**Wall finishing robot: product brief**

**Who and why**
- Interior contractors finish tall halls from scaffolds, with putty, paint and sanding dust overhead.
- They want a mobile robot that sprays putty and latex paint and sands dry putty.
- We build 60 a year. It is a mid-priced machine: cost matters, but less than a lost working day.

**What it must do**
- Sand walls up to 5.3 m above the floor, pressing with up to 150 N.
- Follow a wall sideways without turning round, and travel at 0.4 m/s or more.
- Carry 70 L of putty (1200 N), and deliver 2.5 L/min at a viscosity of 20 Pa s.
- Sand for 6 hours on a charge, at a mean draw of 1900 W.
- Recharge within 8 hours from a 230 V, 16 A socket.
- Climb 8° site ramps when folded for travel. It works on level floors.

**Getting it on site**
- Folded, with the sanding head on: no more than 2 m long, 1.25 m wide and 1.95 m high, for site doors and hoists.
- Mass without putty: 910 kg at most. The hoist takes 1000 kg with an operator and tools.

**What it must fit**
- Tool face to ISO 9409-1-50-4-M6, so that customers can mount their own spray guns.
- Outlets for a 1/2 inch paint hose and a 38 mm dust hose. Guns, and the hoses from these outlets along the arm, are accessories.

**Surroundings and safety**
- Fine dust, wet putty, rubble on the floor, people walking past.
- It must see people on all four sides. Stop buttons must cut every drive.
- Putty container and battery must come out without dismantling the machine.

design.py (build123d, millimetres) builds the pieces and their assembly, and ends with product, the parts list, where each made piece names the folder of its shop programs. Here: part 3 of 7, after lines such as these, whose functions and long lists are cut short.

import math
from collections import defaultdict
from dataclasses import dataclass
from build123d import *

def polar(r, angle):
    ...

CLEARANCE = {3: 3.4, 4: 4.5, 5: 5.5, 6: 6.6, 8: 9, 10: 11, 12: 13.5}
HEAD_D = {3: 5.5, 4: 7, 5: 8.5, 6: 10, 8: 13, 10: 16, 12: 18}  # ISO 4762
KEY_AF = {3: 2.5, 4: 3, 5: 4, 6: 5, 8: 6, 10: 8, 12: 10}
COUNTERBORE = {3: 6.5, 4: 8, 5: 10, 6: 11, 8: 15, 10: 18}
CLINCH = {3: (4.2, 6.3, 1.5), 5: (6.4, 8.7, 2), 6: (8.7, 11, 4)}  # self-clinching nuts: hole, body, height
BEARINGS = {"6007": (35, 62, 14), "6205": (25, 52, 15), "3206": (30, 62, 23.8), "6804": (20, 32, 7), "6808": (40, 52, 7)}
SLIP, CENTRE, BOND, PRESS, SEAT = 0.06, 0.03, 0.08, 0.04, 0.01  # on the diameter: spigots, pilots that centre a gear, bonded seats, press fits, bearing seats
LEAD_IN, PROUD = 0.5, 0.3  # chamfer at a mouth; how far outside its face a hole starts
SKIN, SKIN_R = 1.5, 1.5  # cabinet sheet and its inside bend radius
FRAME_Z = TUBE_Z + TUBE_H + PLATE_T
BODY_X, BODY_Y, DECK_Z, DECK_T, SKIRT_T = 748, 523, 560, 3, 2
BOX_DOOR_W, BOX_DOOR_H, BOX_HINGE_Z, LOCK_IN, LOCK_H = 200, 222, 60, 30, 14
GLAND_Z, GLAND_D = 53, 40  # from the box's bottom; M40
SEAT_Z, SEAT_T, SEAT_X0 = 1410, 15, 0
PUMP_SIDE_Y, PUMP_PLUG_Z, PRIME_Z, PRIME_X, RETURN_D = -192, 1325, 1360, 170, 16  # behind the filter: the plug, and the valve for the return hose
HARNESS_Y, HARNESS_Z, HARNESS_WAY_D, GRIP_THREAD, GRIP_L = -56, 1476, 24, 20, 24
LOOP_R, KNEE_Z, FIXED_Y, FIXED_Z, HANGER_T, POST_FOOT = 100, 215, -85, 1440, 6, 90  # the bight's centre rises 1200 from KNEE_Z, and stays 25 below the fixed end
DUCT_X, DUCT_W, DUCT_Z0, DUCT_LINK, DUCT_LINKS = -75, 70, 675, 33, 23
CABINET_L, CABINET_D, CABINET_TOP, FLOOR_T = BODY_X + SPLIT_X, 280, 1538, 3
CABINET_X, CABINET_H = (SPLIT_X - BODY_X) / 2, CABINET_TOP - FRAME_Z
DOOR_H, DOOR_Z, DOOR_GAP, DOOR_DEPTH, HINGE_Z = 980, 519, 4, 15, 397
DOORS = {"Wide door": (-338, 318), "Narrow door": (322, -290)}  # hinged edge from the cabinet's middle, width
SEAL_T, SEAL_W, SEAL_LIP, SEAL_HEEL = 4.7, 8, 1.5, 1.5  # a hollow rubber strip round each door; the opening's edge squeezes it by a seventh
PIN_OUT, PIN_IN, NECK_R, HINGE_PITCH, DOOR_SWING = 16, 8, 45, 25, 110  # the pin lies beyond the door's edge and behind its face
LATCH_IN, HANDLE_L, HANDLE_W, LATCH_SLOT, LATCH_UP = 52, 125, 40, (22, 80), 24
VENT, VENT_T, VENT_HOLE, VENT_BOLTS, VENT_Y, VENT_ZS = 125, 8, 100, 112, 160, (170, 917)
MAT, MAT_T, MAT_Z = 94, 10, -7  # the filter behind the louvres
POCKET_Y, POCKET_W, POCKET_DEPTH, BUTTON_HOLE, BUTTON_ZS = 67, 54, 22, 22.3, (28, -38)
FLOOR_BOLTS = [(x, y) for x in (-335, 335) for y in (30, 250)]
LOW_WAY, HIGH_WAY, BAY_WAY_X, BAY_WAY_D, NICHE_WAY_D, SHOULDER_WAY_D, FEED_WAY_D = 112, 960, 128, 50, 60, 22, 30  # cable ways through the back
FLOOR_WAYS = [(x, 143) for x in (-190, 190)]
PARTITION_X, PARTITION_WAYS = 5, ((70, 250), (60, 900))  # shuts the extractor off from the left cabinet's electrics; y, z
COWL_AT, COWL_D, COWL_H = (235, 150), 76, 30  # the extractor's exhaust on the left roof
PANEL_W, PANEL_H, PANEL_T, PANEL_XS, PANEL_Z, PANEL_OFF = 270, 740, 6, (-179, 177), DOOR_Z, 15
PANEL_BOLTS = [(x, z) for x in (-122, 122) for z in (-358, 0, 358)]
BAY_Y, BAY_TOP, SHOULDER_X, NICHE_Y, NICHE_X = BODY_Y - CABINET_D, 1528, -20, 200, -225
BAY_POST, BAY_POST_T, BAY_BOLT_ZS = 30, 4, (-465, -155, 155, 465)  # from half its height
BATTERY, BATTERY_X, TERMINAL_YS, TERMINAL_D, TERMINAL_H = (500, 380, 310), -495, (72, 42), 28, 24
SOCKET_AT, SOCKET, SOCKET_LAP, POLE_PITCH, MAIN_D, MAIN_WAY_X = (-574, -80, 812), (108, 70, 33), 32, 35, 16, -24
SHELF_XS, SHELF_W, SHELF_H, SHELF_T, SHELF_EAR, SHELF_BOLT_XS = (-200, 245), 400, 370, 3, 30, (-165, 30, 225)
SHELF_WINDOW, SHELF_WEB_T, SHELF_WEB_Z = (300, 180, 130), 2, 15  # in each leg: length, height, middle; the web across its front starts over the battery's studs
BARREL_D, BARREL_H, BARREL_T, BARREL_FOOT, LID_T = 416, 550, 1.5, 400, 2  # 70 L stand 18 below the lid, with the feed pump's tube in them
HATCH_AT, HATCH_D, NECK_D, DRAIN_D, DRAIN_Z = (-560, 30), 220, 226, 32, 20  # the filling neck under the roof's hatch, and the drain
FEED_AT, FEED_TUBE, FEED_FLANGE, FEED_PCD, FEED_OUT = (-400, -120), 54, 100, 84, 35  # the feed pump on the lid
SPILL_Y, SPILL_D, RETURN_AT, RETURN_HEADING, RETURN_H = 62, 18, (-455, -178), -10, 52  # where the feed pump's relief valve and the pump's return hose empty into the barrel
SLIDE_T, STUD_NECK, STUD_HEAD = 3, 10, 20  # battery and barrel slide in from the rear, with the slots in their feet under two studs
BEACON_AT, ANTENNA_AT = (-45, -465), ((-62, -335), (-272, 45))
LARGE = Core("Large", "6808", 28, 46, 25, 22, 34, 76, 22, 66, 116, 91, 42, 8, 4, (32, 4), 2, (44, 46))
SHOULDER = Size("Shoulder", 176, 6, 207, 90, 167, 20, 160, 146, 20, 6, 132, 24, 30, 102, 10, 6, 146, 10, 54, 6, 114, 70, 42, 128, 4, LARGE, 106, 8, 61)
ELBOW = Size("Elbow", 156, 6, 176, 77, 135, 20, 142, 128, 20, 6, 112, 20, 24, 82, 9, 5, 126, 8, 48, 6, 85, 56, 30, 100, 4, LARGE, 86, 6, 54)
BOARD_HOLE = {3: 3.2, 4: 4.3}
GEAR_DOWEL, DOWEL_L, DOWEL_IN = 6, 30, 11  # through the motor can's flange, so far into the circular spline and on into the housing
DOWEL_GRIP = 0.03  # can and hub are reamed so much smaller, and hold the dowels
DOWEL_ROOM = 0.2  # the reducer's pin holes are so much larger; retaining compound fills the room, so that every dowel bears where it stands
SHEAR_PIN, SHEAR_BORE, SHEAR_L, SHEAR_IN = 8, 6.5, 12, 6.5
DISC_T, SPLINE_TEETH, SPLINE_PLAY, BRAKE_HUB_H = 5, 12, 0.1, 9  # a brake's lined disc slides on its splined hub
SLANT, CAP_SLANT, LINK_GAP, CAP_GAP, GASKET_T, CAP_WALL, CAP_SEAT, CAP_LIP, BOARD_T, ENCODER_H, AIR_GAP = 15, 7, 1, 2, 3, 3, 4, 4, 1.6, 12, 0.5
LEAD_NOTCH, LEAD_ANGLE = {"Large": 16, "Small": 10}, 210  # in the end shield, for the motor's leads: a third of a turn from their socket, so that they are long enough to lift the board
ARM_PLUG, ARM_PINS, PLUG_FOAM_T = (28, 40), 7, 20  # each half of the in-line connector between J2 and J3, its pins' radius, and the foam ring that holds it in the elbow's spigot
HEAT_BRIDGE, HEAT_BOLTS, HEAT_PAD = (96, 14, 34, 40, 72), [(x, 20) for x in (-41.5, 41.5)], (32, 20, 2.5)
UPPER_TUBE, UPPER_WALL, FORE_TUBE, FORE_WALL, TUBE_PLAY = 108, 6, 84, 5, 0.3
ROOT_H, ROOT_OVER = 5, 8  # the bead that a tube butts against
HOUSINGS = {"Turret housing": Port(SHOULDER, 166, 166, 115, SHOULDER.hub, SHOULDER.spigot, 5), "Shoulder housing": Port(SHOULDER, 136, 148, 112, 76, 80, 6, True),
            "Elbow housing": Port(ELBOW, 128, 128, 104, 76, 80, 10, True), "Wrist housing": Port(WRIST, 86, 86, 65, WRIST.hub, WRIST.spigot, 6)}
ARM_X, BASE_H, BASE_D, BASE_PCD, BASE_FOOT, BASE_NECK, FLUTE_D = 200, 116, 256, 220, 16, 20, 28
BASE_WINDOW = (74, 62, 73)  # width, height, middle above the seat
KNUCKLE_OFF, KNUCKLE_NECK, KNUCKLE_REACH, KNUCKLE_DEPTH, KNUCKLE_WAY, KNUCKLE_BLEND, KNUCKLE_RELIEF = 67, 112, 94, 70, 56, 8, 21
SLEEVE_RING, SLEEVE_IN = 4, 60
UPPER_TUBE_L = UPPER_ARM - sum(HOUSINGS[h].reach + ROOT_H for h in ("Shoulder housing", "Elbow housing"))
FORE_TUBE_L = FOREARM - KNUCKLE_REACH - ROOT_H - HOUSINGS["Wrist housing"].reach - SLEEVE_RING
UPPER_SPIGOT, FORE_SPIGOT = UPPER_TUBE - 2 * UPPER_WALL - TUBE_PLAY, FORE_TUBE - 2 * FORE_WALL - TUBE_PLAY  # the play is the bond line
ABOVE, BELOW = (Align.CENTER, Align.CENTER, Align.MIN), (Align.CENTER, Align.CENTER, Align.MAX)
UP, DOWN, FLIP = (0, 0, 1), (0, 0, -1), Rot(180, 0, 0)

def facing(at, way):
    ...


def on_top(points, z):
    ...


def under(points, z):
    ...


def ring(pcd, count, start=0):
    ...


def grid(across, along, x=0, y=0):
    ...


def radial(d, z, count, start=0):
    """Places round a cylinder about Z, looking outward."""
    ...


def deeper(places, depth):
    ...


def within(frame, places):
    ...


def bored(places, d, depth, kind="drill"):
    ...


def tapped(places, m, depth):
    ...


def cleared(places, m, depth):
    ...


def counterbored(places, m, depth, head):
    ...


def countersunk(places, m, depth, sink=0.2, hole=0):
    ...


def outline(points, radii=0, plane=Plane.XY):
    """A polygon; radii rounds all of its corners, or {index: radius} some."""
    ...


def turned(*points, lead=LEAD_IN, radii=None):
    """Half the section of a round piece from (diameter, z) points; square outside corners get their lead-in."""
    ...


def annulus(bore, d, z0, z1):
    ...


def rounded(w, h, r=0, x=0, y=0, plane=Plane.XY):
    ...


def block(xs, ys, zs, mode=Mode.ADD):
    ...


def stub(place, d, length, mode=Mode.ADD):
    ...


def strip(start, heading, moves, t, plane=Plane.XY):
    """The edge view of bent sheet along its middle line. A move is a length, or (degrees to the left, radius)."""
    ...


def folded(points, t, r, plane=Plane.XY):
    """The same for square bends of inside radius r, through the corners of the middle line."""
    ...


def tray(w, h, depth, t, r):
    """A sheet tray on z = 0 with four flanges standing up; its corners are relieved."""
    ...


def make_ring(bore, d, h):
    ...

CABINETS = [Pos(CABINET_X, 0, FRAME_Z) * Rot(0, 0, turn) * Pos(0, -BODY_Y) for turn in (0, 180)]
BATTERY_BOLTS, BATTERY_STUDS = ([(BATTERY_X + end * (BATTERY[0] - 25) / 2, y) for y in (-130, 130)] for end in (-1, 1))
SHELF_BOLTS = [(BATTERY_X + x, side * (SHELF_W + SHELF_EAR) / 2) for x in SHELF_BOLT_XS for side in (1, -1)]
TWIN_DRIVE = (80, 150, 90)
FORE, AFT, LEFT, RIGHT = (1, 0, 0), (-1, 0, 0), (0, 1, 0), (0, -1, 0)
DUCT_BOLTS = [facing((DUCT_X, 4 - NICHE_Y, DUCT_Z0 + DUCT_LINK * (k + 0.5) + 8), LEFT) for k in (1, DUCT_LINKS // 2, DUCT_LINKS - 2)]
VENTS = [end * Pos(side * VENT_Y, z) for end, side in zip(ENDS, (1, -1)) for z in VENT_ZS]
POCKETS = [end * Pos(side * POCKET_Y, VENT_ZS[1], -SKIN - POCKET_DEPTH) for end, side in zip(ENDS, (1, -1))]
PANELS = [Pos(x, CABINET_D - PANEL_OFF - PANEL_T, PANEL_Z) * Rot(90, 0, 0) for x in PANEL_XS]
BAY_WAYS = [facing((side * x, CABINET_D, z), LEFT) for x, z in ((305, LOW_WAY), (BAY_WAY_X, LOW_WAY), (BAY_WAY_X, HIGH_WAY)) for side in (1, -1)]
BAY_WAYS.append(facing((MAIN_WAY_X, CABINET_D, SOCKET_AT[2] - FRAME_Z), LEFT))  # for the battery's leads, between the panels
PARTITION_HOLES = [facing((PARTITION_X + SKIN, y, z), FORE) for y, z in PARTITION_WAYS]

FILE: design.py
# Bought units on the panels: width, height, depth
UNITS = {"Isolator": (70, 90, 80), "Main fuse": (50, 130, 50), "Contactor": (80, 70, 75), "Converter": (70, 200, 110), "Servo drive": (70, 170, 130), "Bus bar": (200, 40, 40),
         "Computer": (230, 160, 70), "Safety controller": (110, 100, 110), "Router": (100, 100, 40), "Arm controller": (230, 260, 150), "Charger": (130, 280, 90),
         "Extractor": (216, 680, 215), "Terminal block": (60, 30, 40), "Tilt sensor": (60, 30, 40), "Twin drive": TWIN_DRIVE}
FITTINGS = {"Power panel": [("Isolator", -60, -280), ("Main fuse", 80, -270), ("Contactor", -75, -130), ("Contactor", 75, -130), ("Bus bar", 0, -35), ("Servo drive", -85, 160), ("Servo drive", -5, 160), ("Converter", 78, 170)],
            "Control panel": [("Computer", 0, 240), ("Safety controller", -55, 60), ("Router", 60, 60), ("Bus bar", 0, -80), ("Tilt sensor", -80, -160)],
            "Arm panel": [("Arm controller", 0, 190), ("Bus bar", 0, 4), ("Servo drive", -80, -160), ("Charger", 45, -190), ("Terminal block", -80, -300)],
            "Extractor panel": [("Extractor", 0, 0)]}
EAR, EAR_T, FAR_EAR_HOLE = 14, 4, 4.8  # the extractor's ears lie far apart, and have the coarse holes of ISO 273
EARTH_POINT = Pos(-50, -350)  # on the arm panel, beside the charger


def ears(size):
    w, h, _ = size
    return grid(w - 20, h + EAR) if w > 100 else [(0, side * (h + EAR) / 2) for side in (1, -1)]


def make_unit(name):
    """A bought case with mounting ears above and below, and a row of plugs."""
    w, h, depth = UNITS[name]
    with BuildPart() as unit:
        extrude(rounded(w, h + 2 * EAR, 3), EAR_T)
        extrude(rounded(w, h, 3), depth - 8)
        if name == "Extractor":
            for y in (-130, 190):  # bin, filter and fan sections
                extrude(rounded(w + 8, 14, 0, 0, y, Plane.XY.offset(EAR_T + 8)), depth - 12)
        else:
            with Locations(*[(x, -h / 4, depth - 8) for x in (-w / 4, w / 4)]):
                Box(w / 3, min(h / 3, 30), 8, align=ABOVE)
        bored(on_top(ears(UNITS[name]), EAR_T), FAR_EAR_HOLE if name == "Extractor" else CLEARANCE[4], EAR_T)
    return unit.part


def make_panel(name):
    with BuildPart() as panel:
        extrude(rounded(PANEL_W, PANEL_H, 5), -PANEL_T)
        cleared(on_top(PANEL_BOLTS, 0), 5, PANEL_T)
        tapped([Pos(x + u, y + v) for unit, x, y in FITTINGS[name] for u, v in ears(UNITS[unit])], 4, PANEL_T)
        if name == "Arm panel":
            tapped([EARTH_POINT], 5, PANEL_T)
    return panel.part


def make_cabinet_shell():
    x = (CABINET_L - SKIN) / 2
    with BuildPart() as shell:
        extrude(folded([(-x, CABINET_D - SKIN), (-x, SKIN / 2), (x, SKIN / 2), (x, CABINET_D - SKIN)], SKIN, SKIN), CABINET_H - SKIN)
        for edge, w in DOORS.values():
            extrude(rounded(abs(w) + 2 * DOOR_GAP, DOOR_H + 2 * DOOR_GAP, 2, edge + w / 2, DOOR_Z, Plane.XZ), -SKIN, mode=Mode.SUBTRACT)
        with Locations(*VENTS):
            Box(VENT_HOLE, VENT_HOLE, 2 * SKIN, mode=Mode.SUBTRACT)
        with Locations(POCKETS[0]):
            Box(POCKET_W, VENT, 2 * (POCKET_DEPTH + SKIN), mode=Mode.SUBTRACT)
        cleared([place for vent in VENTS for place in within(vent, on_top(grid(VENT_BOLTS, VENT_BOLTS), 0))], 3, SKIN)
    return shell.part


def make_cabinet_back():
    with BuildPart() as back:
        block((-CABINET_L / 2, CABINET_L / 2), (CABINET_D - SKIN, CABINET_D), (0, CABINET_H - SKIN))
        bored([place for panel in PANELS for place in within(panel, under(PANEL_BOLTS, -PANEL_T - PANEL_OFF))], 7.1, SKIN)  # clinch standoffs M5
        bored(BAY_WAYS, BAY_WAY_D, SKIN)
    return back.part


def make_cabinet_roof():
    home = CABINETS[0].inverse()
    with BuildPart() as roof:
        extrude(rounded(CABINET_L, CABINET_D, SKIN + SKIN_R, 0, CABINET_D / 2, Plane.XY.offset(CABINET_H)), -SKIN)
        bored(within(home, on_top([BEACON_AT, ANTENNA_AT[0]], CABINET_TOP)), 16.5, SKIN)
    return roof.part

def make_plain_roof():
    with BuildPart() as roof:
        extrude(rounded(CABINET_L, CABINET_D, SKIN + SKIN_R, 0, CABINET_D / 2, Plane.XY.offset(CABINET_H)), -SKIN)
        bored([Pos(*COWL_AT, CABINET_H)], GLAND_D + 0.5, SKIN)
    return roof.part


def make_exhaust_cowl():
    """The exhaust hose goes into its threaded neck; the air leaves sideways under the cap."""
    with BuildPart() as cowl:
        revolve(turned((GLAND_D - 4, -30), (GLAND_D, -30), (GLAND_D, 0), (COWL_D - 16, 0), (COWL_D - 16, COWL_H - 4), (COWL_D, COWL_H - 4), (COWL_D - 8, COWL_H), (0, COWL_H),
                       (0, COWL_H - 4), (GLAND_D - 4, COWL_H - 4), lead=0), Axis.Z)
        for turn in (0, 90):
            with Locations(Pos(0, 0, 8) * Rot(0, 0, turn)):
                Box(COWL_D, 24, COWL_H - 12, align=ABOVE, mode=Mode.SUBTRACT)
    return cowl.part


def make_partition():
    with BuildPart() as wall:
        block((PARTITION_X, PARTITION_X + SKIN), (SKIN, CABINET_D - SKIN), (FLOOR_T, CABINET_H - SKIN))
        bored(PARTITION_HOLES, BAY_WAY_D, SKIN)
    return wall.part


def make_cabinet_floor():
    with BuildPart() as floor:
        extrude(rounded(CABINET_L - 2 * SKIN, CABINET_D - 2 * SKIN, 4, 0, CABINET_D / 2), FLOOR_T)
        cleared(on_top(FLOOR_BOLTS, FLOOR_T), 8, FLOOR_T)
        bored(on_top(FLOOR_WAYS, FLOOR_T), BAY_WAY_D, FLOOR_T)
    return floor.part


def make_button_pocket():
    with BuildPart() as pocket:
        tray(POCKET_W + 2 * SKIN, VENT + 2 * SKIN, POCKET_DEPTH, SKIN, SKIN_R)
        bored(on_top([(0, z) for z in BUTTON_ZS], SKIN), BUTTON_HOLE, SKIN)
    return pocket.part


def make_panel_device(head, height, thread=22, behind=40):
    """A button, lamp or antenna whose threaded neck goes through a sheet at z = 0."""
    with BuildPart() as device:
        revolve(turned((0, -behind), (thread, -behind), (thread, 0), (head, 0), (head, height), (0, height), lead=0, radii={4: min(head, height) * 0.45}), Axis.Z)
    return device.part


def make_vent(fan):
    """Louvred filter grille; with a fan behind it, or without."""
    slats = 12
    pitch = (VENT - 14) / slats
    with BuildPart() as vent:
        extrude(rounded(VENT, VENT, 3), VENT_T)
        Box(VENT_HOLE - 1, VENT_HOLE - 1, 45 if fan else 14, align=BELOW)
        with Locations(*[Pos(0, (k - (slats - 1) / 2) * pitch, VENT_T) for k in range(slats)]):
            Box(VENT - 4, 0.3 * pitch, 6, mode=Mode.SUBTRACT)
        with Locations(*[Pos(0, (k - (slats - 1) / 2) * pitch, VENT_T) for k in range(1, slats - 1)]):
            Box(VENT_HOLE - 10, 0.3 * pitch, 2 * VENT_T, mode=Mode.SUBTRACT)
        block((-MAT / 2, MAT / 2), (-MAT / 2, MAT / 2), (MAT_Z, MAT_Z + MAT_T), Mode.SUBTRACT)
        stub(FLIP, MAT - 2, 50, Mode.SUBTRACT)
        bored(on_top(grid(VENT_HOLE, 8 * pitch), VENT_T), 5, 1.5)  # the four screws of its cover
        tapped(under(grid(VENT_BOLTS, VENT_BOLTS), 0), 3, VENT_T - 0.7)
    return vent.part


# A door's origin is on its hinge pin at mid height: x toward the latch, y inward
DOOR_FACE = Plane((0, -PIN_IN, 0), FORE, RIGHT).location


def hinge_bolts(z):
    return [DOOR_FACE * Pos(NECK_R, z + side * HINGE_PITCH / 2) for side in (1, -1)]


HANDLE_T, CAM_BACK = 7, DOOR_DEPTH + 8
HANDLE_BOLTS = on_top([(0, side * (HANDLE_L / 2 - 12)) for side in (1, -1)], HANDLE_T)


def make_door(w, h, hinge_z, handle=True):
    """Drawn on its face: z inward, x from the pin. It takes a handle, or a round lock."""
    home = door_sheet(w).inverse()
    latch = home * latch_place(w, handle)
    with BuildPart() as door:
        tray(w, h, DOOR_DEPTH, SKIN, SKIN_R)
        bored(within(home, hinge_bolts(hinge_z) + hinge_bolts(-hinge_z)), CLEARANCE[3], SKIN)
        if handle:
            extrude(rounded(*LATCH_SLOT, 4, plane=Plane(latch)), -SKIN, mode=Mode.SUBTRACT)
            bored(within(latch, deeper(HANDLE_BOLTS, HANDLE_T)), CLINCH[3][0], SKIN)
        else:
            bored([latch], BUTTON_HOLE, SKIN)
    return door.part


def make_door_seal(w, h):
    """In the door's own frame, stuck round its flanges. It tapers inward, so that the hinged edge swings out without crushing it."""
    with BuildPart() as seal:
        loft([rounded(w + 2 * t, h + 2 * t, t, plane=Plane.XY.offset(z)) for t, z in ((SEAL_T, 0), (SEAL_T, SEAL_LIP), (SEAL_HEEL, SEAL_W))], ruled=True)
        extrude(rounded(w, h), SEAL_W, mode=Mode.SUBTRACT)
    return seal.part


def latch_place(w, handle):
    return DOOR_FACE * Pos(PIN_OUT + w - (LATCH_IN if handle else LOCK_IN), 0)


def door_sheet(w):
    return DOOR_FACE * Pos(PIN_OUT + w / 2, 0) * FLIP


def make_hinge_lug():
    """The fixed half of a concealed weld-on hinge."""
    with BuildPart() as lug:
        for side in (1, -1):
            stub(Pos(0, 0, side * 15.25 - 5), 10, 10)
            block((-5, 5), (SKIN - PIN_IN, 0), (side * 10.25, side * 20.25))
        block((-10, -5), (SKIN - PIN_IN, 3 + SKIN - PIN_IN), (-20.25, 20.25))
        stub(Pos(0, 0, -15), 5, 30)
    return lug.part


def make_hinge_neck():
    """Its moving half: a goose neck that swings out through the opening."""
    pad = SKIN - PIN_IN
    with BuildPart() as neck:
        extrude(strip((0, 0), 90, [NECK_R - 6, (-90, 4)], 4) + strip(polar(NECK_R, 86), -4, [(-88, NECK_R)], 4), 10, both=True)
        stub(Pos(0, 0, -10), 10, 20)
        block((NECK_R - 7, NECK_R + 7), (pad, 0), (-19, 19))
        stub(Pos(0, 0, -10), 5.06, 20, Mode.SUBTRACT)
        tapped(deeper(hinge_bolts(0), SKIN), 3, -pad)
    return neck.part


def make_door_stop():
    """Welded behind the edge of the opening, x = 0; the door shuts on its finger and the latch turns in behind it."""
    reach, back = DOOR_DEPTH - SKIN, CAM_BACK - SKIN - 0.5
    with BuildPart() as stop:
        extrude(outline([(2, 0), (18, 0), (18, back), (-12, back), (-12, reach), (2, reach)], {2: 2}), 3, both=True)
    return stop.part


def make_handle():
    with BuildPart() as handle:
        with BuildSketch():
            SlotOverall(HANDLE_L, HANDLE_W, rotation=90)
        extrude(amount=HANDLE_T)
        fillet(handle.edges().group_by(Axis.Z)[-1], 3)
        stub(Pos(0, LATCH_UP), 12.1, HANDLE_T, Mode.SUBTRACT)
        stub(Pos(0, LATCH_UP), 30.2, 3, Mode.SUBTRACT)
        counterbored(HANDLE_BOLTS, 3, HANDLE_T, 3)
    return handle.part


def make_lock_barrel():
    with BuildPart() as barrel:
        revolve(turned((12.1, -CAM_BACK), (22, -CAM_BACK), (22, 0), (40, 0), (40, LOCK_H), (12.1, LOCK_H)), Axis.Z)
    return barrel.part


def cam_tongue(reach):
    """Both of its edges have a ramp, which draws the door in against its seal."""
    extrude(rounded(reach + 12, 20, 6, reach / 2 - 4, 0, Plane.XY.offset(-CAM_BACK)), -4)
    for side in (1, -1):
        extrude(outline([(side * 4, -CAM_BACK), (side * 10, -CAM_BACK), (side * 10, -CAM_BACK - 2)], 0, Plane.YZ.offset(12)), reach, mode=Mode.SUBTRACT)


def make_lock_cam():
    with BuildPart() as cam:
        revolve(turned((0, -CAM_BACK), (12, -CAM_BACK), (12, LOCK_H), (8.02, LOCK_H), (8.02, LOCK_H + 7), (0, LOCK_H + 7), lead=0), Axis.Z)
        cam_tongue(LOCK_IN)
    return cam.part


def make_lock_knob():
    with BuildPart() as knob:
        revolve(turned((8, LOCK_H), (30, LOCK_H), (28, 30), (12, 30), (12, 24), (0, 24), (0, LOCK_H + 7), (8, LOCK_H + 7)), Axis.Z)
    return knob.part


def make_latch_cam():
    back = -CAM_BACK
    with BuildPart() as cam:
        revolve(turned((0, back), (12, back), (12, 0), (30, 0), (30, 3), (12, 3), (12, HANDLE_T), (8, HANDLE_T), (8, 1), (0, 1), lead=0), Axis.Z)
        cam_tongue(LATCH_IN)
    return cam.part


# ================================================================ the bay between the cabinets but for its front
BAY_H = BAY_TOP - FRAME_Z - SKIN
BAY_BOLTS = [facing((-BODY_X, side * (BAY_Y - BAY_POST / 2), FRAME_Z + BAY_H / 2 + z), AFT) for side in (1, -1) for z in BAY_BOLT_ZS]
BARREL_Z = FRAME_Z + SHELF_H
BARREL_BOLTS, BARREL_STUDS = ([(end * (BARREL_FOOT - 50) / 2, side * (BARREL_FOOT - 50) / 2) for side in (1, -1)] for end in (-1, 1))
LID_Z = BARREL_Z + SLIDE_T + BARREL_H + LID_T
NECK_H = BAY_TOP - SKIN - 2 - LID_Z
DRAIN = facing((BATTERY_X - BARREL_D / 2, 0, BARREL_Z + SLIDE_T + DRAIN_Z), AFT)
FEED, FEED_BOLTS = Pos(*FEED_AT, LID_Z), on_top(ring(FEED_PCD, 3), 0)
FEED_OUTLET = Rot(0, 0, -22.5) * facing((0, 0, FEED_OUT), FORE)
RETURN = Pos(*RETURN_AT, LID_Z) * Rot(0, 0, RETURN_HEADING)
SHOULDER_Y = -(NICHE_Y + BAY_Y) / 2 + 1
SHOULDER_WAYS = {name: facing((SHOULDER_X, side * SHOULDER_Y, z), FORE) for name, side, z in (("lift", 1, 1050), ("pump", 1, PUMP_PLUG_Z), ("return", 1, PRIME_Z), ("limits", -1, 950))}
FEED_WAY = facing((SHOULDER_X, SHOULDER_Y, 1290), FORE)
NICHE_WAYS = [facing((DUCT_X, -NICHE_Y, FRAME_Z + LOW_WAY), LEFT), facing((NICHE_X, FIXED_Y, 1493), FORE)]
SHELF = Pos(BATTERY_X, 0, FRAME_Z)
SHELF_WAY = facing((CABINET_X + MAIN_WAY_X, -SHELF_W / 2, SOCKET_AT[2]), RIGHT)
SOCKET_BOLTS = on_top(grid(50, 30, SOCKET_AT[0] + SOCKET[0] / 2 + 10, SOCKET_AT[1]), BARREL_Z)


def make_bay_front():
    x, back, y = SHOULDER_X - SKIN / 2, NICHE_X - SKIN / 2, NICHE_Y + SKIN / 2
    with BuildPart() as front:
        extrude(folded([(x, -BAY_Y), (x, -y), (back, -y), (back, y), (x, y), (x, BAY_Y)], SKIN, SKIN_R, Plane.XY.offset(FRAME_Z)), BAY_H)
        bored(NICHE_WAYS, NICHE_WAY_D, SKIN)
        bored(list(SHOULDER_WAYS.values()), SHOULDER_WAY_D, SKIN)
        bored([FEED_WAY], FEED_WAY_D, SKIN)
        bored(deeper(DUCT_BOLTS, 4), CLINCH[5][0], SKIN)
    return front.part


def make_bay_roof():
    half = [(-BODY_X, -BAY_Y), (SHOULDER_X, -BAY_Y), (SHOULDER_X, -NICHE_Y), (NICHE_X, -NICHE_Y)]
    with BuildPart() as roof:
        extrude(outline(half + [(x, -y) for x, y in reversed(half)], {2: 3, 3: 2, 4: 2, 5: 3}, Plane.XY.offset(BAY_TOP)), -SKIN)
        bored([Pos(*HATCH_AT, BAY_TOP)], HATCH_D, SKIN)
        bored(on_top(ANTENNA_AT[1:], BAY_TOP), 16.5, SKIN)
    return roof.part


def make_bay_post():
    """An angle with its corner on the axis."""
    with BuildPart() as post:
        extrude(outline([(0, 0), (BAY_POST, 0), (BAY_POST, BAY_POST_T), (BAY_POST_T, BAY_POST_T), (BAY_POST_T, BAY_POST), (0, BAY_POST)]), BAY_H)
        tapped([facing((0, BAY_POST / 2, BAY_H / 2 + z), AFT) for z in BAY_BOLT_ZS], 4, BAY_POST_T)
    return post.part


def make_bay_rear():
    with BuildPart() as rear:
        extrude(rounded(2 * BAY_Y - 4, BAY_H - 4, 3, 0, FRAME_Z + BAY_H / 2, Plane.YZ.offset(-BODY_X)), SKIN)
        cleared(BAY_BOLTS, 4, SKIN)
        bored([facing((-BODY_X, 0, DRAIN.position.Z), AFT)], DRAIN_D + 12, SKIN)
    return rear.part


def stud_slots(points):
    """Open toward the front."""
    with BuildSketch() as sketch:
        with Locations(*[(x + 30, y) for x, y in points]):
            SlotCenterToCenter(60, STUD_NECK + 0.5)
    return sketch.sketch


def make_stud():
    with BuildPart() as stud:
        neck = SLIDE_T + 0.3
        revolve(turned((0, -8), (6, -8), (6, 0), (STUD_NECK, 0), (STUD_NECK, neck), (STUD_HEAD - 3, neck), (STUD_HEAD, neck + 1), (STUD_HEAD, neck + 5), (0, neck + 5), lead=0), Axis.Z)
        with BuildSketch(Plane.XY.offset(neck + 5)):
            RegularPolygon(KEY_AF[6] / 2, 6, major_radius=False)
        extrude(amount=-4, mode=Mode.SUBTRACT)
    return stud.part


def make_battery():
    length, w, h = BATTERY
    with BuildPart() as battery:
        extrude(rounded(length, w - 60, 6), SLIDE_T)
        extrude(rounded(length - 50, w, 6), h)
        for y in TERMINAL_YS:
            stub(Pos(0, y, h), TERMINAL_D, TERMINAL_H)  # shrouded terminals
        cleared(on_top([(x - BATTERY_X, y) for x, y in BATTERY_BOLTS], SLIDE_T), 8, SLIDE_T)
        extrude(stud_slots([(x - BATTERY_X, y) for x, y in BATTERY_STUDS]), SLIDE_T, mode=Mode.SUBTRACT)
    return battery.part


def make_battery_socket():
    """Keyed, with shrouded contacts; a foot holds it under the shelf."""
    (x, y, z), (length, w, h) = SOCKET_AT, SOCKET
    with BuildPart() as socket:
        extrude(rounded(w, h, 4, y, z, Plane.YZ.offset(x)), length)
        block((x + 30, x + length - 10), (y - 22, y + 22), (z, BARREL_Z - SHELF_T))
        extrude(rounded(w - 6, h / 2, 2, y, z - 5, Plane.YZ.offset(x)), SOCKET_LAP, mode=Mode.SUBTRACT)
        tapped(deeper(SOCKET_BOLTS, SHELF_T), 4, 12)
    return socket.part


def make_battery_plug():
    (x, y, z), (length, w, h) = SOCKET_AT, SOCKET
    back, top = x + SOCKET_LAP - length, Plane.XY.offset(z + h / 2)
    with BuildPart() as plug:
        extrude(rounded(w, h, 4, y, z, Plane.YZ.offset(x)), back - x)
        extrude(rounded(w - 6, h / 2, 2, y, z - 5, Plane.YZ.offset(x)), SOCKET_LAP)
        extrude(rounded(100, w + 30, 12, back - 10, y, top), 6)  # its handle
        extrude(rounded(34, w + 10, 8, back - 30, y, top), 6, mode=Mode.SUBTRACT)
    return plug.part


def make_barrel_shelf():
    y, ear, top = (SHELF_W - SHELF_T) / 2, SHELF_W / 2 + SHELF_EAR, SHELF_H - SHELF_T / 2
    with BuildPart() as shelf:
        extrude(folded([(-ear, SHELF_T / 2), (-y, SHELF_T / 2), (-y, top), (y, top), (y, SHELF_T / 2), (ear, SHELF_T / 2)], SHELF_T, SHELF_T, Plane.YZ.offset(SHELF_XS[0])), SHELF_XS[1] - SHELF_XS[0])
        extrude(rounded(*SHELF_WINDOW[:2], 30, sum(SHELF_XS) / 2, SHELF_WINDOW[2], Plane.XZ), ear, both=True, mode=Mode.SUBTRACT)
        bored([SHELF.inverse() * SHELF_WAY], BAY_WAY_D, SHELF_T)
        countersunk(within(SHELF.inverse(), SOCKET_BOLTS), 4, SHELF_T)
        cleared(on_top([(x - BATTERY_X, v) for x, v in SHELF_BOLTS], SHELF_T), 8, SHELF_T)
        bored(on_top(BARREL_BOLTS + BARREL_STUDS, SHELF_H), CLINCH[6][0], SHELF_T)
    return shelf.part


def make_shelf_web():
    """Welded between the legs and under the top, it braces the shelf against sway."""
    y, top = SHELF_W / 2 - SHELF_T, SHELF_H - SHELF_T
    with BuildPart() as web:
        extrude(outline([(-y, SHELF_WEB_Z), (y, SHELF_WEB_Z), (y, top), (-y, top)], {2: SHELF_T, 3: SHELF_T}, Plane.YZ.offset(SHELF_XS[1] - 3)), -SHELF_WEB_T)
    return web.part


def make_barrel_shell():
    with BuildPart() as shell:
        revolve(annulus(BARREL_D - 2 * BARREL_T, BARREL_D, 0, BARREL_H), Axis.Z)
        stub(facing((-BARREL_D / 2, 0, DRAIN_Z), FORE), DRAIN_D + 0.5, 10, Mode.SUBTRACT)
    return shell.part


def make_barrel_bottom():
    with BuildPart() as bottom:
        extrude(rounded(BARREL_FOOT + 20, BARREL_FOOT + 20, 20), SLIDE_T)
        cleared(on_top(BARREL_BOLTS, SLIDE_T), 6, SLIDE_T)
        extrude(stud_slots(BARREL_STUDS), SLIDE_T, mode=Mode.SUBTRACT)
    return bottom.part


def make_barrel_lid():
    with BuildPart() as lid:
        stub(Pos(BATTERY_X, 0, LID_Z) * FLIP, BARREL_D, LID_T)
        bored([Pos(*HATCH_AT, LID_Z)], NECK_D, LID_T)
        bored([FEED], FEED_TUBE + 2, LID_T)
        bored([FEED * Pos(0, SPILL_Y)], SPILL_D + 1, LID_T)
        bored([RETURN], RETURN_D, LID_T)
        bored(within(FEED, FEED_BOLTS), CLINCH[5][0], LID_T)
    return lid.part


def make_drain_valve():
    """Shut until a drain hose is screwed on."""
    with BuildPart() as valve:
        revolve(turned((25, -2), (DRAIN_D, -2), (DRAIN_D, 0), (DRAIN_D + 6, 0), (DRAIN_D + 6, 40), (DRAIN_D + 2, 40), (DRAIN_D + 2, 54), (25, 54), (25, 44), (0, 44), (0, 38), (25, 38), lead=0), Axis.Z)
    return valve.part


def make_feed_pump():
    """A progressive-cavity drum pump: its mouth stands just over the barrel's bottom, its motor lies along the lid.
    What the piston pump doesn't take, its relief valve spills back into the barrel at 6 bar."""
    with BuildPart() as pump:
        stub(FLIP, FEED_TUBE, BARREL_H + LID_T - 15)
        stub(Pos(), FEED_FLANGE, 6)
        stub(Pos(), 68, 105)
        stub(facing((0, 0, 72), AFT), 60, 150)
        stub(FEED_OUTLET, 20, 65)  # tail for a DN19 hose, under a crimped ferrule
        stub(FEED_OUTLET * Pos(0, 0, 48), 34, 17)  # its cam coupling
        stub(facing((0, 0, FEED_OUT), LEFT), 24, SPILL_Y)
        stub(Pos(0, SPILL_Y, 15), 32, 60)
        stub(Pos(0, SPILL_Y, -30), SPILL_D, 45)
        cleared(deeper(FEED_BOLTS, -6), 5, 6)
    return pump.part


def make_hatch():
    with BuildPart() as hatch:
        revolve(turned((0, 4), (HATCH_D + 20, 4), (HATCH_D + 20, 0), (HATCH_D - 1, 0), (HATCH_D - 1, -3), (HATCH_D - 7, -3), (HATCH_D - 7, 1), (0, 1), lead=0), Axis.Z)
        block((-60, 60), (-4, 4), (4, 22))  # grip
    return hatch.part


# ================================================================ arm joints; z inward from the barrel's output face, the side port toward +x
STOCK = 3  # left on the castings where they are machined


def seam_plane(s, lift=0):
    """The slanted face between a housing and its cap."""
    return Plane((Pos(0, 0, s.seam) * Rot(0, -SLANT, 0) * Pos(0, 0, lift)))


def port_face(port):
    """z outward from the port's face."""
    return Plane((port.reach, 0, port.size.port_z), DOWN, FORE).location


def link_bolts(d, z):
    return radial(d, z, 8, 22.5)


def link_z(depth):
    """How far behind a port's face its screws lie."""
    return depth / 2 + 0.5


def gear_bolts(s):
    return ring(s.bolt_pcd, 8, 22.5)


def hub_bolts(s):
    return ring(s.hub_pcd, 8)


def race_bolts(s):
    return ring((s.race_bore + s.race) / 2, 8)


def gear_dowels(s):
    return ring(s.bolt_pcd, 4, 45)


def hub_dowels(s):
    """Between the screws, whose heads keep them in."""
    return ring(s.dowel_pcd, 4, 22.5)


def hub_links(s):
    """Where the link screws enter a hub."""
    return link_bolts(s.hub - SLIP, -LINK_GAP - link_z(s.spigot))


def tube_spigot(tube, d, length):
    """Solid, on a port's face: the bead, and the spigot with its lead-in."""
    end = ROOT_H + length
    with BuildPart() as spigot:
        revolve(turned((0, 0), (tube + ROOT_OVER, 0), (tube + ROOT_OVER, ROOT_H), (d, ROOT_H), (d, end - LEAD_IN), (d - 2 * LEAD_IN, end), (0, end), lead=0), Axis.Z)
    return spigot.part


def housing_outside(port, stock=0, bead=0):
    """bead: more stock on the port's face, for a tube's bead."""
    s = port.size
    with BuildPart() as body:
        stub(Pos(0, 0, -stock) * Rot(0, 0, 180), s.barrel, s.seam + s.barrel / 2 * math.tan(math.radians(SLANT)) + 2 + stock)
        with BuildPart(mode=Mode.PRIVATE) as branch:
            step = (port.collar - port.neck) / 2
            rim = [(port.neck, -14 - step), (port.collar, -14)] if step else []
            revolve(turned((0, -port.reach), (port.neck, -port.reach), *rim, (port.collar, stock + bead), (0, stock + bead), lead=0), Axis.Z)
        add(port_face(port) * branch.part)
        fillet([e for e in body.edges() if e.geom_type == GeomType.BSPLINE], port.blend)
    return body.part


def housing_inside(port, stock=0):
    """The room in a housing; with stock, the core that casts it."""
    s, cut = port.size, 2 * stock
    room, mouth = s.barrel - 2 * s.wall, s.bore - cut
    with BuildPart() as inside:
        with BuildPart(mode=Mode.PRIVATE) as branch:
            lip, wide = min(port.bore - 2 * STOCK - 2, port.neck - 2 * s.wall), port.neck - 2 * s.wall - 2
            floor = -port.depth
            way = [(wide, -port.reach), (wide, floor - 5 - (wide - lip) / 2), (lip, floor - 4)] if wide > lip + 16 else [(lip, -port.reach)]
            seat = [(lip, 40)] if stock else [(lip, floor), (port.bore, floor), (port.bore, -LEAD_IN), (port.bore + 2 * LEAD_IN, 0), (port.bore + 2 * LEAD_IN, 40)]
            if port.tube:
                way, seat = [(wide, -port.reach), (wide, -16), (port.bore, -5)], [(port.bore, port.depth + 40)]
            revolve(turned((0, -port.reach), *way, *seat, (0, seat[-1][1]), lead=0), Axis.Z)
        add(port_face(port) * branch.part)
        stub(Pos(0, 0, -1), s.barrel - 1, s.web_z + 1, Mode.SUBTRACT)
        lead = [(mouth, -40)] if stock else [(mouth + 2 * LEAD_IN, -40), (mouth + 2 * LEAD_IN, 0), (mouth, LEAD_IN)]
        revolve(turned((0, -40), *lead, (mouth, s.shoulder_z - stock), (s.can + 2 - cut, s.shoulder_z - stock), (s.can + 2 - cut, s.web_z), (room, s.web_z), (room, s.length + 40), (0, s.length + 40),
                       lead=0, radii={len(lead) + 4: 3, len(lead) + 1: stock}), Axis.Z)
    return inside.part


def make_housing(port):
    s = port.size
    with BuildPart() as housing:
        add(housing_outside(port))
        split(bisect_by=seam_plane(s), keep=Keep.BOTTOM)
        if port.tube:
            add(port_face(port) * tube_spigot(UPPER_TUBE, UPPER_SPIGOT, port.depth))
        add(housing_inside(port), mode=Mode.SUBTRACT)
        tapped(under(gear_bolts(s), s.shoulder_z), s.bolt, s.web_z - s.shoulder_z)
        if s.hub_dowel:
            bored(under(gear_dowels(s), s.shoulder_z), GEAR_DOWEL, s.web_z - s.shoulder_z, "ream")
        if port.tube:
            tapped(within(port_face(port), link_bolts(UPPER_SPIGOT, ROOT_H + port.depth / 2)), s.link_bolt, (UPPER_SPIGOT - port.bore) / 2 + 1)
        else:
            countersunk(within(port_face(port), link_bolts(port.collar, -link_z(port.depth))), s.link_bolt, (port.collar - port.bore) / 2 + 1, 0.4, SHEAR_PIN if s.hub_dowel else 0)
    return housing.part


def make_gasket(s):
    """Closed-cell foam; the cap squeezes it by a third."""
    stretch = 1 / math.cos(math.radians(SLANT))
    with BuildPart() as gasket:
        with BuildSketch():
            Ellipse(s.barrel / 2 * stretch, s.barrel / 2)
            Ellipse((s.barrel / 2 - s.wall) * stretch, s.barrel / 2 - s.wall, mode=Mode.SUBTRACT)
        extrude(amount=GASKET_T)
    return gasket.part


def dome(d, top, r):
    """A barrel with a slanted, round-edged end."""
    with BuildPart() as body:
        stub(Pos(), d, top + d / 2)
        split(bisect_by=Plane(Pos(0, 0, top) * Rot(0, -CAP_SLANT, 0)), keep=Keep.BOTTOM)
        fillet(body.edges().sort_by(Axis.Z)[-1], r)
    return body.part


def make_cap(s):
    """Its lip finds the housing's mouth; three bosses reach down to the standoffs that clamp the board."""
    c, top = s.core, s.length
    posts, board = ring(c.post_pcd, 3, 60), s.board_z + BOARD_T + c.top_standoff
    with BuildPart() as cap:
        add(dome(s.barrel, top, s.crown))
        add(dome(s.barrel - 2 * s.wall, top - CAP_WALL, s.crown - s.wall + 1), mode=Mode.SUBTRACT)
        split(bisect_by=seam_plane(s, CAP_GAP), keep=Keep.TOP)
        for x, y in posts:
            stub(Pos(x, y, board), COUNTERBORE[c.bolt] + 3.5, top - board - CAP_WALL / 2 + x * math.tan(math.radians(CAP_SLANT)))
        room = s.barrel - 2 * s.wall
        for outer, inner, lift, h in ((s.barrel + 4, room - 4.6, CAP_GAP, 3), (room - 1.6, room - 4.6, -CAP_LIP, CAP_LIP + CAP_GAP + 1)):  # the bead round its rim, and the lip
            with BuildSketch(Plane(Pos(0, 0, lift / math.cos(math.radians(SLANT))) * seam_plane(s).location)):
                for d, mode in ((outer, Mode.ADD), (inner, Mode.SUBTRACT)):
                    Ellipse(d / 2 / math.cos(math.radians(SLANT)), d / 2, mode=mode)
            extrude(amount=h, dir=UP)
        counterbored(on_top(posts, top + 10), c.bolt, top + 10 - board, top + 10 - board - CAP_SEAT)
    return cap.part


def make_joint_hub(s):
    """The joint's output: its spigot goes into the next port, the lip seal runs on it, and its pilots centre both the bearing and the flexspline."""
    c, end, d, floor = s.core, -LINK_GAP - s.spigot, s.hub - SLIP, s.hub_floor
    hollow, pilot, top = s.race_bore - 2 if s.race_bore else s.hub - 5 * s.link_bolt, c.pilot - CENTRE, s.cup_z + 5
    step = [(s.race_bore - CENTRE, floor), (s.race_bore - CENTRE, s.cup_z), (pilot, s.cup_z)] if s.race_bore else [(pilot, floor)]
    with BuildPart() as hub:
        revolve(turned((c.tube + BOND, s.dish), (hollow, s.dish), (hollow, end), (d, end), (d, floor - 0.5), (s.race - 4, floor - 0.5), (s.race - 4, floor), *step, (pilot, top), (c.tube + BOND, top)), Axis.Z)
        cleared(under(hub_bolts(s), s.dish), s.hub_bolt, step[-1][1] - s.dish)
        if s.race_bore:
            cleared(under(race_bolts(s), end), s.bolt, floor - end)
        if s.hub_dowel:
            bored(under(hub_dowels(s), s.dish), s.hub_dowel - DOWEL_GRIP, s.cup_z - s.dish, "ream")
            bored(hub_links(s), SHEAR_PIN, SHEAR_IN)
            with Locations(*deeper(hub_links(s), SHEAR_IN)):
                Cone(0, SHEAR_PIN / 2, SHEAR_PIN / 2 / math.tan(math.radians(59)), align=BELOW, mode=Mode.SUBTRACT)
        tapped(hub_links(s), s.link_bolt, (d - hollow) / 2 + 1 if s.race_bore else 2.5 * s.link_bolt + 1)
    return hub.part


def make_shear_pin():
    """As fitted; drawn without its slot."""
    with BuildPart() as pin:
        revolve(annulus(SHEAR_BORE, SHEAR_PIN, 0, SHEAR_L), Axis.Z)
        chamfer(pin.edges().filter_by(GeomType.CIRCLE).group_by(SortBy.RADIUS)[-1], LEAD_IN)
    return pin.part


def make_lip_seal(s):
    with BuildPart() as seal:
        mid = (s.hub + s.bore) / 2
        revolve(turned((s.bore, 1), (s.bore, s.seal_h), (mid + 2, s.seal_h), (mid + 2, 3), (mid, 3), (s.hub + 2, s.seal_h), (s.hub - SLIP, s.seal_h), (s.hub - SLIP, s.seal_h - 1), (s.hub + 2, 1), lead=0), Axis.Z)
    return seal.part


def make_outer_race(s):
    with BuildPart() as race:
        revolve(annulus(s.race, s.bore - CENTRE, s.bearing_z, s.gear_z), Axis.Z)
        counterbored(under(gear_bolts(s), s.bearing_z), s.bolt, s.bearing_h, s.gear_sink)
    return race.part


def make_inner_race(s):
    with BuildPart() as race:
        revolve(annulus(s.race_bore or s.core.pilot, s.race, s.hub_floor, s.gear_z - 2), Axis.Z)
        if s.race_bore:
            tapped(under(race_bolts(s), s.hub_floor), s.bolt, s.bearing_h)
        else:
            cleared(under(hub_bolts(s), s.hub_floor), s.hub_bolt, s.bearing_h)
    return race.part


def make_circular_spline(s):
    """The pin holes go right through, and let air and spare compound out."""
    with BuildPart() as spline:
        teeth = s.can_z - s.gear_h / 2
        revolve(turned((s.cup + 8, s.gear_z), (s.bore - CENTRE, s.gear_z), (s.bore - CENTRE, s.can_z), (s.cup, s.can_z), (s.cup, teeth), (s.cup + 8, teeth), lead=0), Axis.Z)
        cleared(under(gear_bolts(s), s.gear_z), s.bolt, s.gear_h)
        if s.hub_dowel:
            bored(under(gear_dowels(s), s.gear_z), GEAR_DOWEL + DOWEL_ROOM, s.gear_h, "ream")
    return spline.part


def make_flexspline(s):
    foot, boss, bore = s.cup_z, s.hub_pcd + 2 * s.hub_bolt, s.core.pilot
    with BuildPart() as cup:
        revolve(turned((bore, foot), (boss, foot), (boss, foot + 2.5), (s.cup - 0.2, foot + 2.5), (s.cup - 0.2, s.can_z - 1), (s.cup - 2.4, s.can_z - 1), (s.cup - 2.4, foot + 3.5),
                       (boss, foot + 3.5), (boss, foot + 1.5 * s.hub_bolt), (bore, foot + 1.5 * s.hub_bolt), lead=0), Axis.Z)
        tapped(under(hub_bolts(s), foot), s.hub_bolt, 1.5 * s.hub_bolt)
        if s.hub_dowel:
            bored(under(hub_dowels(s), foot), s.hub_dowel + DOWEL_ROOM, 1.5 * s.hub_bolt, "ream")
    return cup.part


def wave_z(s):
    return s.can_z - s.gear_h / 2


def make_driven_ring(c, d, z0, z1):
    """A wave generator or a brake's hub: the rotor shaft's flat drives it, retaining compound keeps it there."""
    with BuildPart() as piece:
        with BuildSketch(Plane.XY.offset(z0)):
            Circle((c.shaft + BOND) / 2)
            split(bisect_by=Plane.YZ.offset(c.flat + BOND / 2), keep=Keep.BOTTOM)
        bore = extrude(amount=z1 - z0, mode=Mode.PRIVATE)
        stub(Pos(0, 0, z0), d, z1 - z0)
        add(bore, mode=Mode.SUBTRACT)
    return piece.part


def make_wave_generator(s):
    return make_driven_ring(s.core, s.cup - 2.6, wave_z(s), s.can_z - 1)


def shaft_flats(s):
    """From each end of the rotor shaft: under the wave generator, and under the brake's hub, which stops on the flat's end."""
    return (wave_z(s) - 5, s.can_z), (s.brake_z, s.encoder_z + 10)


def make_motor_can(s):
    _, d, _ = BEARINGS[s.core.bearing]
    with BuildPart() as can:
        revolve(turned((d - 3, s.can_z), (s.bore - CENTRE, s.can_z), (s.bore - CENTRE, s.shoulder_z), (s.can, s.shoulder_z), (s.can, s.shield_z), (s.stator + BOND, s.shield_z), (s.stator + BOND, s.stator_z),
                       (s.stator - 5, s.stator_z), (s.stator - 5, s.can_z + 10), (d - 2 * SEAT, s.can_z + 10), (d - 2 * SEAT, s.can_z + 3), (d - 3, s.can_z + 3)), Axis.Z)
        cleared(under(gear_bolts(s), s.can_z), s.bolt, s.flange_t)
        if s.hub_dowel:
            bored(under(gear_dowels(s), s.can_z), GEAR_DOWEL - DOWEL_GRIP, s.flange_t, "ream")
        tapped(on_top(ring(s.shield_pcd, 3), s.shield_z), s.shield_bolt, 4 * s.shield_bolt)
    return can.part


def lead_notch(s):
    """Open to the rim, over the ends of the winding."""
    return rounded(LEAD_NOTCH[s.core.name], 40, LEAD_NOTCH[s.core.name] / 2 - 0.5, 0, s.stator / 2 + 14, Plane(Pos(0, 0, s.brake_z) * Rot(0, 0, LEAD_ANGLE - 90)))


def make_end_shield(s, notched=True):
    c, (_, d, width) = s.core, BEARINGS[s.core.bearing]
    z, top, floor = s.shield_z, s.brake_z, s.shield_z + 1 + width + 0.2  # the rear bearing is not clamped
    with BuildPart() as shield:
        revolve(turned((d - 2 * SEAT, z - 2), (s.stator, z - 2), (s.stator, z), (s.can, z), (s.can, top), (d - 3, top), (d - 3, floor), (d - 2 * SEAT, floor)), Axis.Z)
        cleared(on_top(ring(s.shield_pcd, 3), top), s.shield_bolt, top - z + 2)
        tapped(on_top(ring(c.brake_pcd, 3, 30) + ring(c.post_pcd, 3, 60) + HEAT_BOLTS * (c is LARGE), top), c.bolt, top - z + 2)
        if notched:
            extrude(lead_notch(s), z - 2 - top, mode=Mode.SUBTRACT)
    return shield.part


def make_heat_bridge():
    length, y0, y1, h, span = HEAT_BRIDGE
    with BuildPart() as bridge:
        block((-length / 2, length / 2), (y0, y1), (0, h))
        block((-span / 2, span / 2), (y0, y1), (0, LARGE.brake_h + ENCODER_H + 0.5), Mode.SUBTRACT)
        countersunk(on_top(HEAT_BOLTS, h), LARGE.bolt, h)
    return bridge.part


def make_rotor_shaft(s, flats=True):
    """The seat in its front end takes the seal that keeps the reducer's grease from brake and encoders."""
    c, end, d = s.core, s.encoder_z + 5, s.core.shaft + SEAT
    seat, floor = c.seal[0], wave_z(s) + LEAD_IN + c.seal[1]
    with BuildPart() as shaft:
        revolve(turned((c.shaft_bore, floor), (seat, floor), (seat, wave_z(s)), (d, wave_z(s)), (d, s.can_z + 10), (c.collar - BOND, s.can_z + 10), (c.collar - BOND, s.shield_z + 1), (d, s.shield_z + 1),
                       (d, end), (c.shaft_bore, end)), Axis.Z)
        for zs in shaft_flats(s) * flats:
            block((c.flat, d), (-d, d), zs, Mode.SUBTRACT)
    return shaft.part


def make_shaft_seal(c):
    """As fitted: its lip lies on the wire tube, and points at the grease."""
    d, h = c.seal
    with BuildPart() as seal:
        revolve(turned((d, 0), (d, h), (c.tube + 1, h), (c.tube, 1), (c.tube, 0.4), (c.tube + 1, 0.4), (c.tube + 2, h - 1), (d - 1.5, h - 1), (d - 1.5, 0), lead=0), Axis.Z)
    return seal.part


def make_wire_tube(s):
    """Carries the cables, and the hub's angle to the output encoder; the rotor shaft's seal runs on it."""
    with BuildPart() as tube:
        revolve(annulus(s.core.tube_bore, s.core.tube, s.dish, s.encoder_z + ENCODER_H), Axis.Z)
    return tube.part

def make_brake(c):
    """Drawn with the power off: its springs press the armature on the disc, and the disc on the steel counter plate. Coil, springs and armature are one body."""
    plate, armature, way, top = c.counter_plate, c.counter_plate + DISC_T, c.spline[1] + 1, BRAKE_HUB_H + 1
    with BuildPart() as brake:
        revolve(turned((way, 0), (c.brake, 0), (c.brake, c.brake_h), (c.shaft + 2, c.brake_h), (c.shaft + 2, top), (way, top), (way, armature), (c.disc_room, armature), (c.disc_room, plate), (way, plate), lead=0), Axis.Z)
        cleared(on_top(ring(c.brake_pcd, 3, 30), c.brake_h), c.bolt, c.brake_h)
    return brake.part


def brake_spline(c, play=0):
    root, tip = c.spline
    with BuildSketch() as sketch:
        Circle((root + play) / 2)
        with PolarLocations(root / 2, SPLINE_TEETH):
            Rectangle(tip - root + play, round(root / 8) + play)
    return sketch.sketch


def make_brake_hub(c):
    with BuildPart() as hub:
        add(make_driven_ring(c, c.spline[1] + 1, 0, BRAKE_HUB_H))
        extrude(brake_spline(c), BRAKE_HUB_H, mode=Mode.INTERSECT)
    return hub.part


def make_brake_disc(c):
    """Lined on both faces, and free to slide along its hub."""
    with BuildPart() as disc:
        Cylinder((c.disc_room - 1) / 2, DISC_T, align=ABOVE)
        extrude(brake_spline(c, SPLINE_PLAY), DISC_T, mode=Mode.SUBTRACT)
    return disc.part


def make_encoder_head(c):
    """Reads the motor's ring in its wide bore; the output ring runs in a ball bearing in the narrow one, and carries the wire tube's free end."""
    with BuildPart() as head:
        revolve(turned((c.head_bore, 0), (c.brake, 0), (c.brake, ENCODER_H), (c.output_ring, ENCODER_H), (c.output_ring, ENCODER_H / 2), (c.head_bore, ENCODER_H / 2), lead=0), Axis.Z)
        counterbored(on_top(ring(c.brake_pcd, 3, 30), ENCODER_H), c.bolt, ENCODER_H, c.bolt + 1)
    return head.part


def make_output_ring(c):
    with BuildPart() as piece:
        revolve(turned((c.tube + BOND, ENCODER_H / 2), (c.output_ring - SLIP, ENCODER_H / 2), (c.output_ring - SLIP, ENCODER_H), (c.tube + BOND, ENCODER_H)), Axis.Z)
    return piece.part


def make_standoff(c, length):
    with BuildPart() as post:
        with BuildSketch():
            RegularPolygon(HEAD_D[c.bolt] / 2, 6, major_radius=False)
        extrude(amount=length)
        stub(FLIP, c.bolt, 2 * c.bolt)
        tapped([Pos(0, 0, length)], c.bolt, min(10, length - 0.7))
    return post.part


def make_joint_board(c):
    with BuildPart() as board:
        revolve(annulus(c.tube_bore + 1, c.board, 0, BOARD_T), Axis.Z)
        bored(on_top(ring(c.post_pcd, 3, 60), BOARD_T), BOARD_HOLE[c.bolt], BOARD_T)
    return board.part


# ================================================================ arm links
BASE_TOP = SHOULDER.barrel
BASE_SIDES = [Plane((0, -BASE_D / 2, BASE_WINDOW[2] - 10), FORE, RIGHT), Plane((-BASE_D / 2, 0, HARNESS_Z - SEAT_Z), RIGHT, AFT)]


BASE_BORE, BASE_LIP, FLUTE_WALL = BASE_D - 20, SHOULDER.hub - 2 * STOCK - 2, 8
BASE_FLOOR = BASE_H - SHOULDER.spigot
BASE_FLARE = [(BASE_D, BASE_FOOT - 6), (BASE_TOP, BASE_H - BASE_NECK)]


def base_flute(k, d=FLUTE_D, z=BASE_FOOT):
    with BuildSketch(Plane.XY.offset(z)) as sketch:
        with Locations(Rot(0, 0, 60 * k) * Pos(BASE_PCD / 2 + 20, 0)):
            SlotCenterToCenter(40, d)
    return sketch.sketch


def base_room():
    """The cored hollow, between the flutes' walls."""
    with BuildPart() as room:
        revolve(turned((0, -STOCK), (BASE_BORE, -STOCK), (BASE_BORE, 8), (BASE_TOP - 16, BASE_FLOOR - 14), (BASE_LIP, BASE_FLOOR - 8), (BASE_LIP, BASE_H + STOCK), (0, BASE_H + STOCK), lead=0), Axis.Z)
        for k in range(6):
            extrude(base_flute(k, FLUTE_D + 2 * FLUTE_WALL, -STOCK), BASE_FLOOR - 14, mode=Mode.SUBTRACT)
    return room.part


def make_arm_base():
    """A flared foot with a flute for each bolt, a service window and a cable hole."""
    w, h, _ = BASE_WINDOW
    with BuildPart() as base:
        seat = [(SHOULDER.hub + 2 * LEAD_IN, BASE_H), (SHOULDER.hub, BASE_H - LEAD_IN), (SHOULDER.hub, BASE_FLOOR), (0, BASE_FLOOR)]
        revolve(turned((0, 0), (BASE_D, 0), *BASE_FLARE, (BASE_TOP, BASE_H), *seat, lead=0), Axis.Z)
        add(base_room(), mode=Mode.SUBTRACT)
        for k in range(6):
            extrude(base_flute(k), BASE_H, mode=Mode.SUBTRACT)
        extrude(rounded(w, h, 12, plane=BASE_SIDES[0]), -BASE_D / 4 - 4, mode=Mode.SUBTRACT)
        bored([Rot(0, 0, 30) * BASE_SIDES[1].location], HARNESS_WAY_D, BASE_D / 4)
        cleared(on_top(ring(BASE_PCD, 6), BASE_FOOT), 10, BASE_FOOT)
        countersunk(link_bolts(BASE_TOP, BASE_H - link_z(SHOULDER.spigot)), SHOULDER.link_bolt, (BASE_TOP - SHOULDER.hub) / 2 + 1, 0.4, SHEAR_PIN)
    return base.part


# The screws lie half way along each spigot; they hold a tube while its epoxy cures, and back the bond up
UPPER_TUBE_BOLTS = link_bolts(UPPER_TUBE, HOUSINGS["Shoulder housing"].depth / 2), link_bolts(UPPER_TUBE, UPPER_TUBE_L - HOUSINGS["Elbow housing"].depth / 2)
FORE_TUBE_BOLTS = link_bolts(FORE_TUBE, KNUCKLE_DEPTH / 2), radial(FORE_TUBE, FORE_TUBE_L - SLEEVE_IN / 2, 4, 45)


def make_upper_tube():
    with BuildPart() as tube:
        revolve(annulus(UPPER_TUBE - 2 * UPPER_WALL, UPPER_TUBE, 0, UPPER_TUBE_L), Axis.Z)
        countersunk(UPPER_TUBE_BOLTS[0] + UPPER_TUBE_BOLTS[1], 6, UPPER_WALL + 1, 0.4)
    return tube.part


def make_arm_plug(socket):
    """The halves meet on z = 0; a rib keys the plug's nose in the socket, which lies below."""
    d, length = ARM_PLUG
    with BuildPart() as half:
        stub(FLIP if socket else Pos(), d, length)
        mode = Mode.SUBTRACT if socket else Mode.ADD
        stub(FLIP, d - 8, 14, mode)
        block((0, d / 2 - 2), (-1.5, 1.5), (-14, 0), mode)
    return half.part


def make_plug_foam():
    """Squeezed between the connector and the spigot's bore."""
    return make_ring(ARM_PLUG[0] - 1, HOUSINGS["Elbow housing"].bore + 1, PLUG_FOAM_T)


KNUCKLE_PORT = Plane((KNUCKLE_REACH, 0, KNUCKLE_OFF), DOWN, FORE).location


def knuckle_outside(stock=0, bead=0):
    r = ELBOW.barrel / 2
    with BuildPart() as body:
        revolve(outline([(0, -stock), (r, -stock), (r, KNUCKLE_OFF + r), (0, KNUCKLE_OFF + r)], {2: r - 6}, Plane.XZ), Axis.Z)
        stub(KNUCKLE_PORT * Pos(0, 0, -KNUCKLE_REACH), KNUCKLE_NECK, KNUCKLE_REACH + stock + bead)
        fillet([e for e in body.edges() if e.geom_type == GeomType.BSPLINE], KNUCKLE_BLEND)
    return body.part


def knuckle_inside(stock=0):
    r, lip, way = ELBOW.barrel / 2 - 7, ELBOW.hub - 2 * STOCK - 2, FORE_TUBE - 2 * STOCK - 2
    mouth = [(lip, -40)] if stock else [(ELBOW.hub + 1, -40), (ELBOW.hub + 1, 0), (ELBOW.hub, LEAD_IN), (ELBOW.hub, ELBOW.spigot), (lip, ELBOW.spigot)]
    with BuildPart() as inside:
        revolve(turned((0, -40), *mouth, (lip, ELBOW.spigot + 4), (2 * r, ELBOW.spigot + 16), (2 * r, KNUCKLE_OFF + r), (0, KNUCKLE_OFF + r), lead=0, radii={len(mouth) + 3: r - 6}), Axis.Z)
        with BuildPart(mode=Mode.PRIVATE) as branch:
            revolve(turned((0, -KNUCKLE_REACH), (way, -KNUCKLE_REACH), (way, -14), (KNUCKLE_WAY, -4), (KNUCKLE_WAY, KNUCKLE_DEPTH + 40), (0, KNUCKLE_DEPTH + 40), lead=0), Axis.Z)
        add(KNUCKLE_PORT * branch.part)
    return inside.part
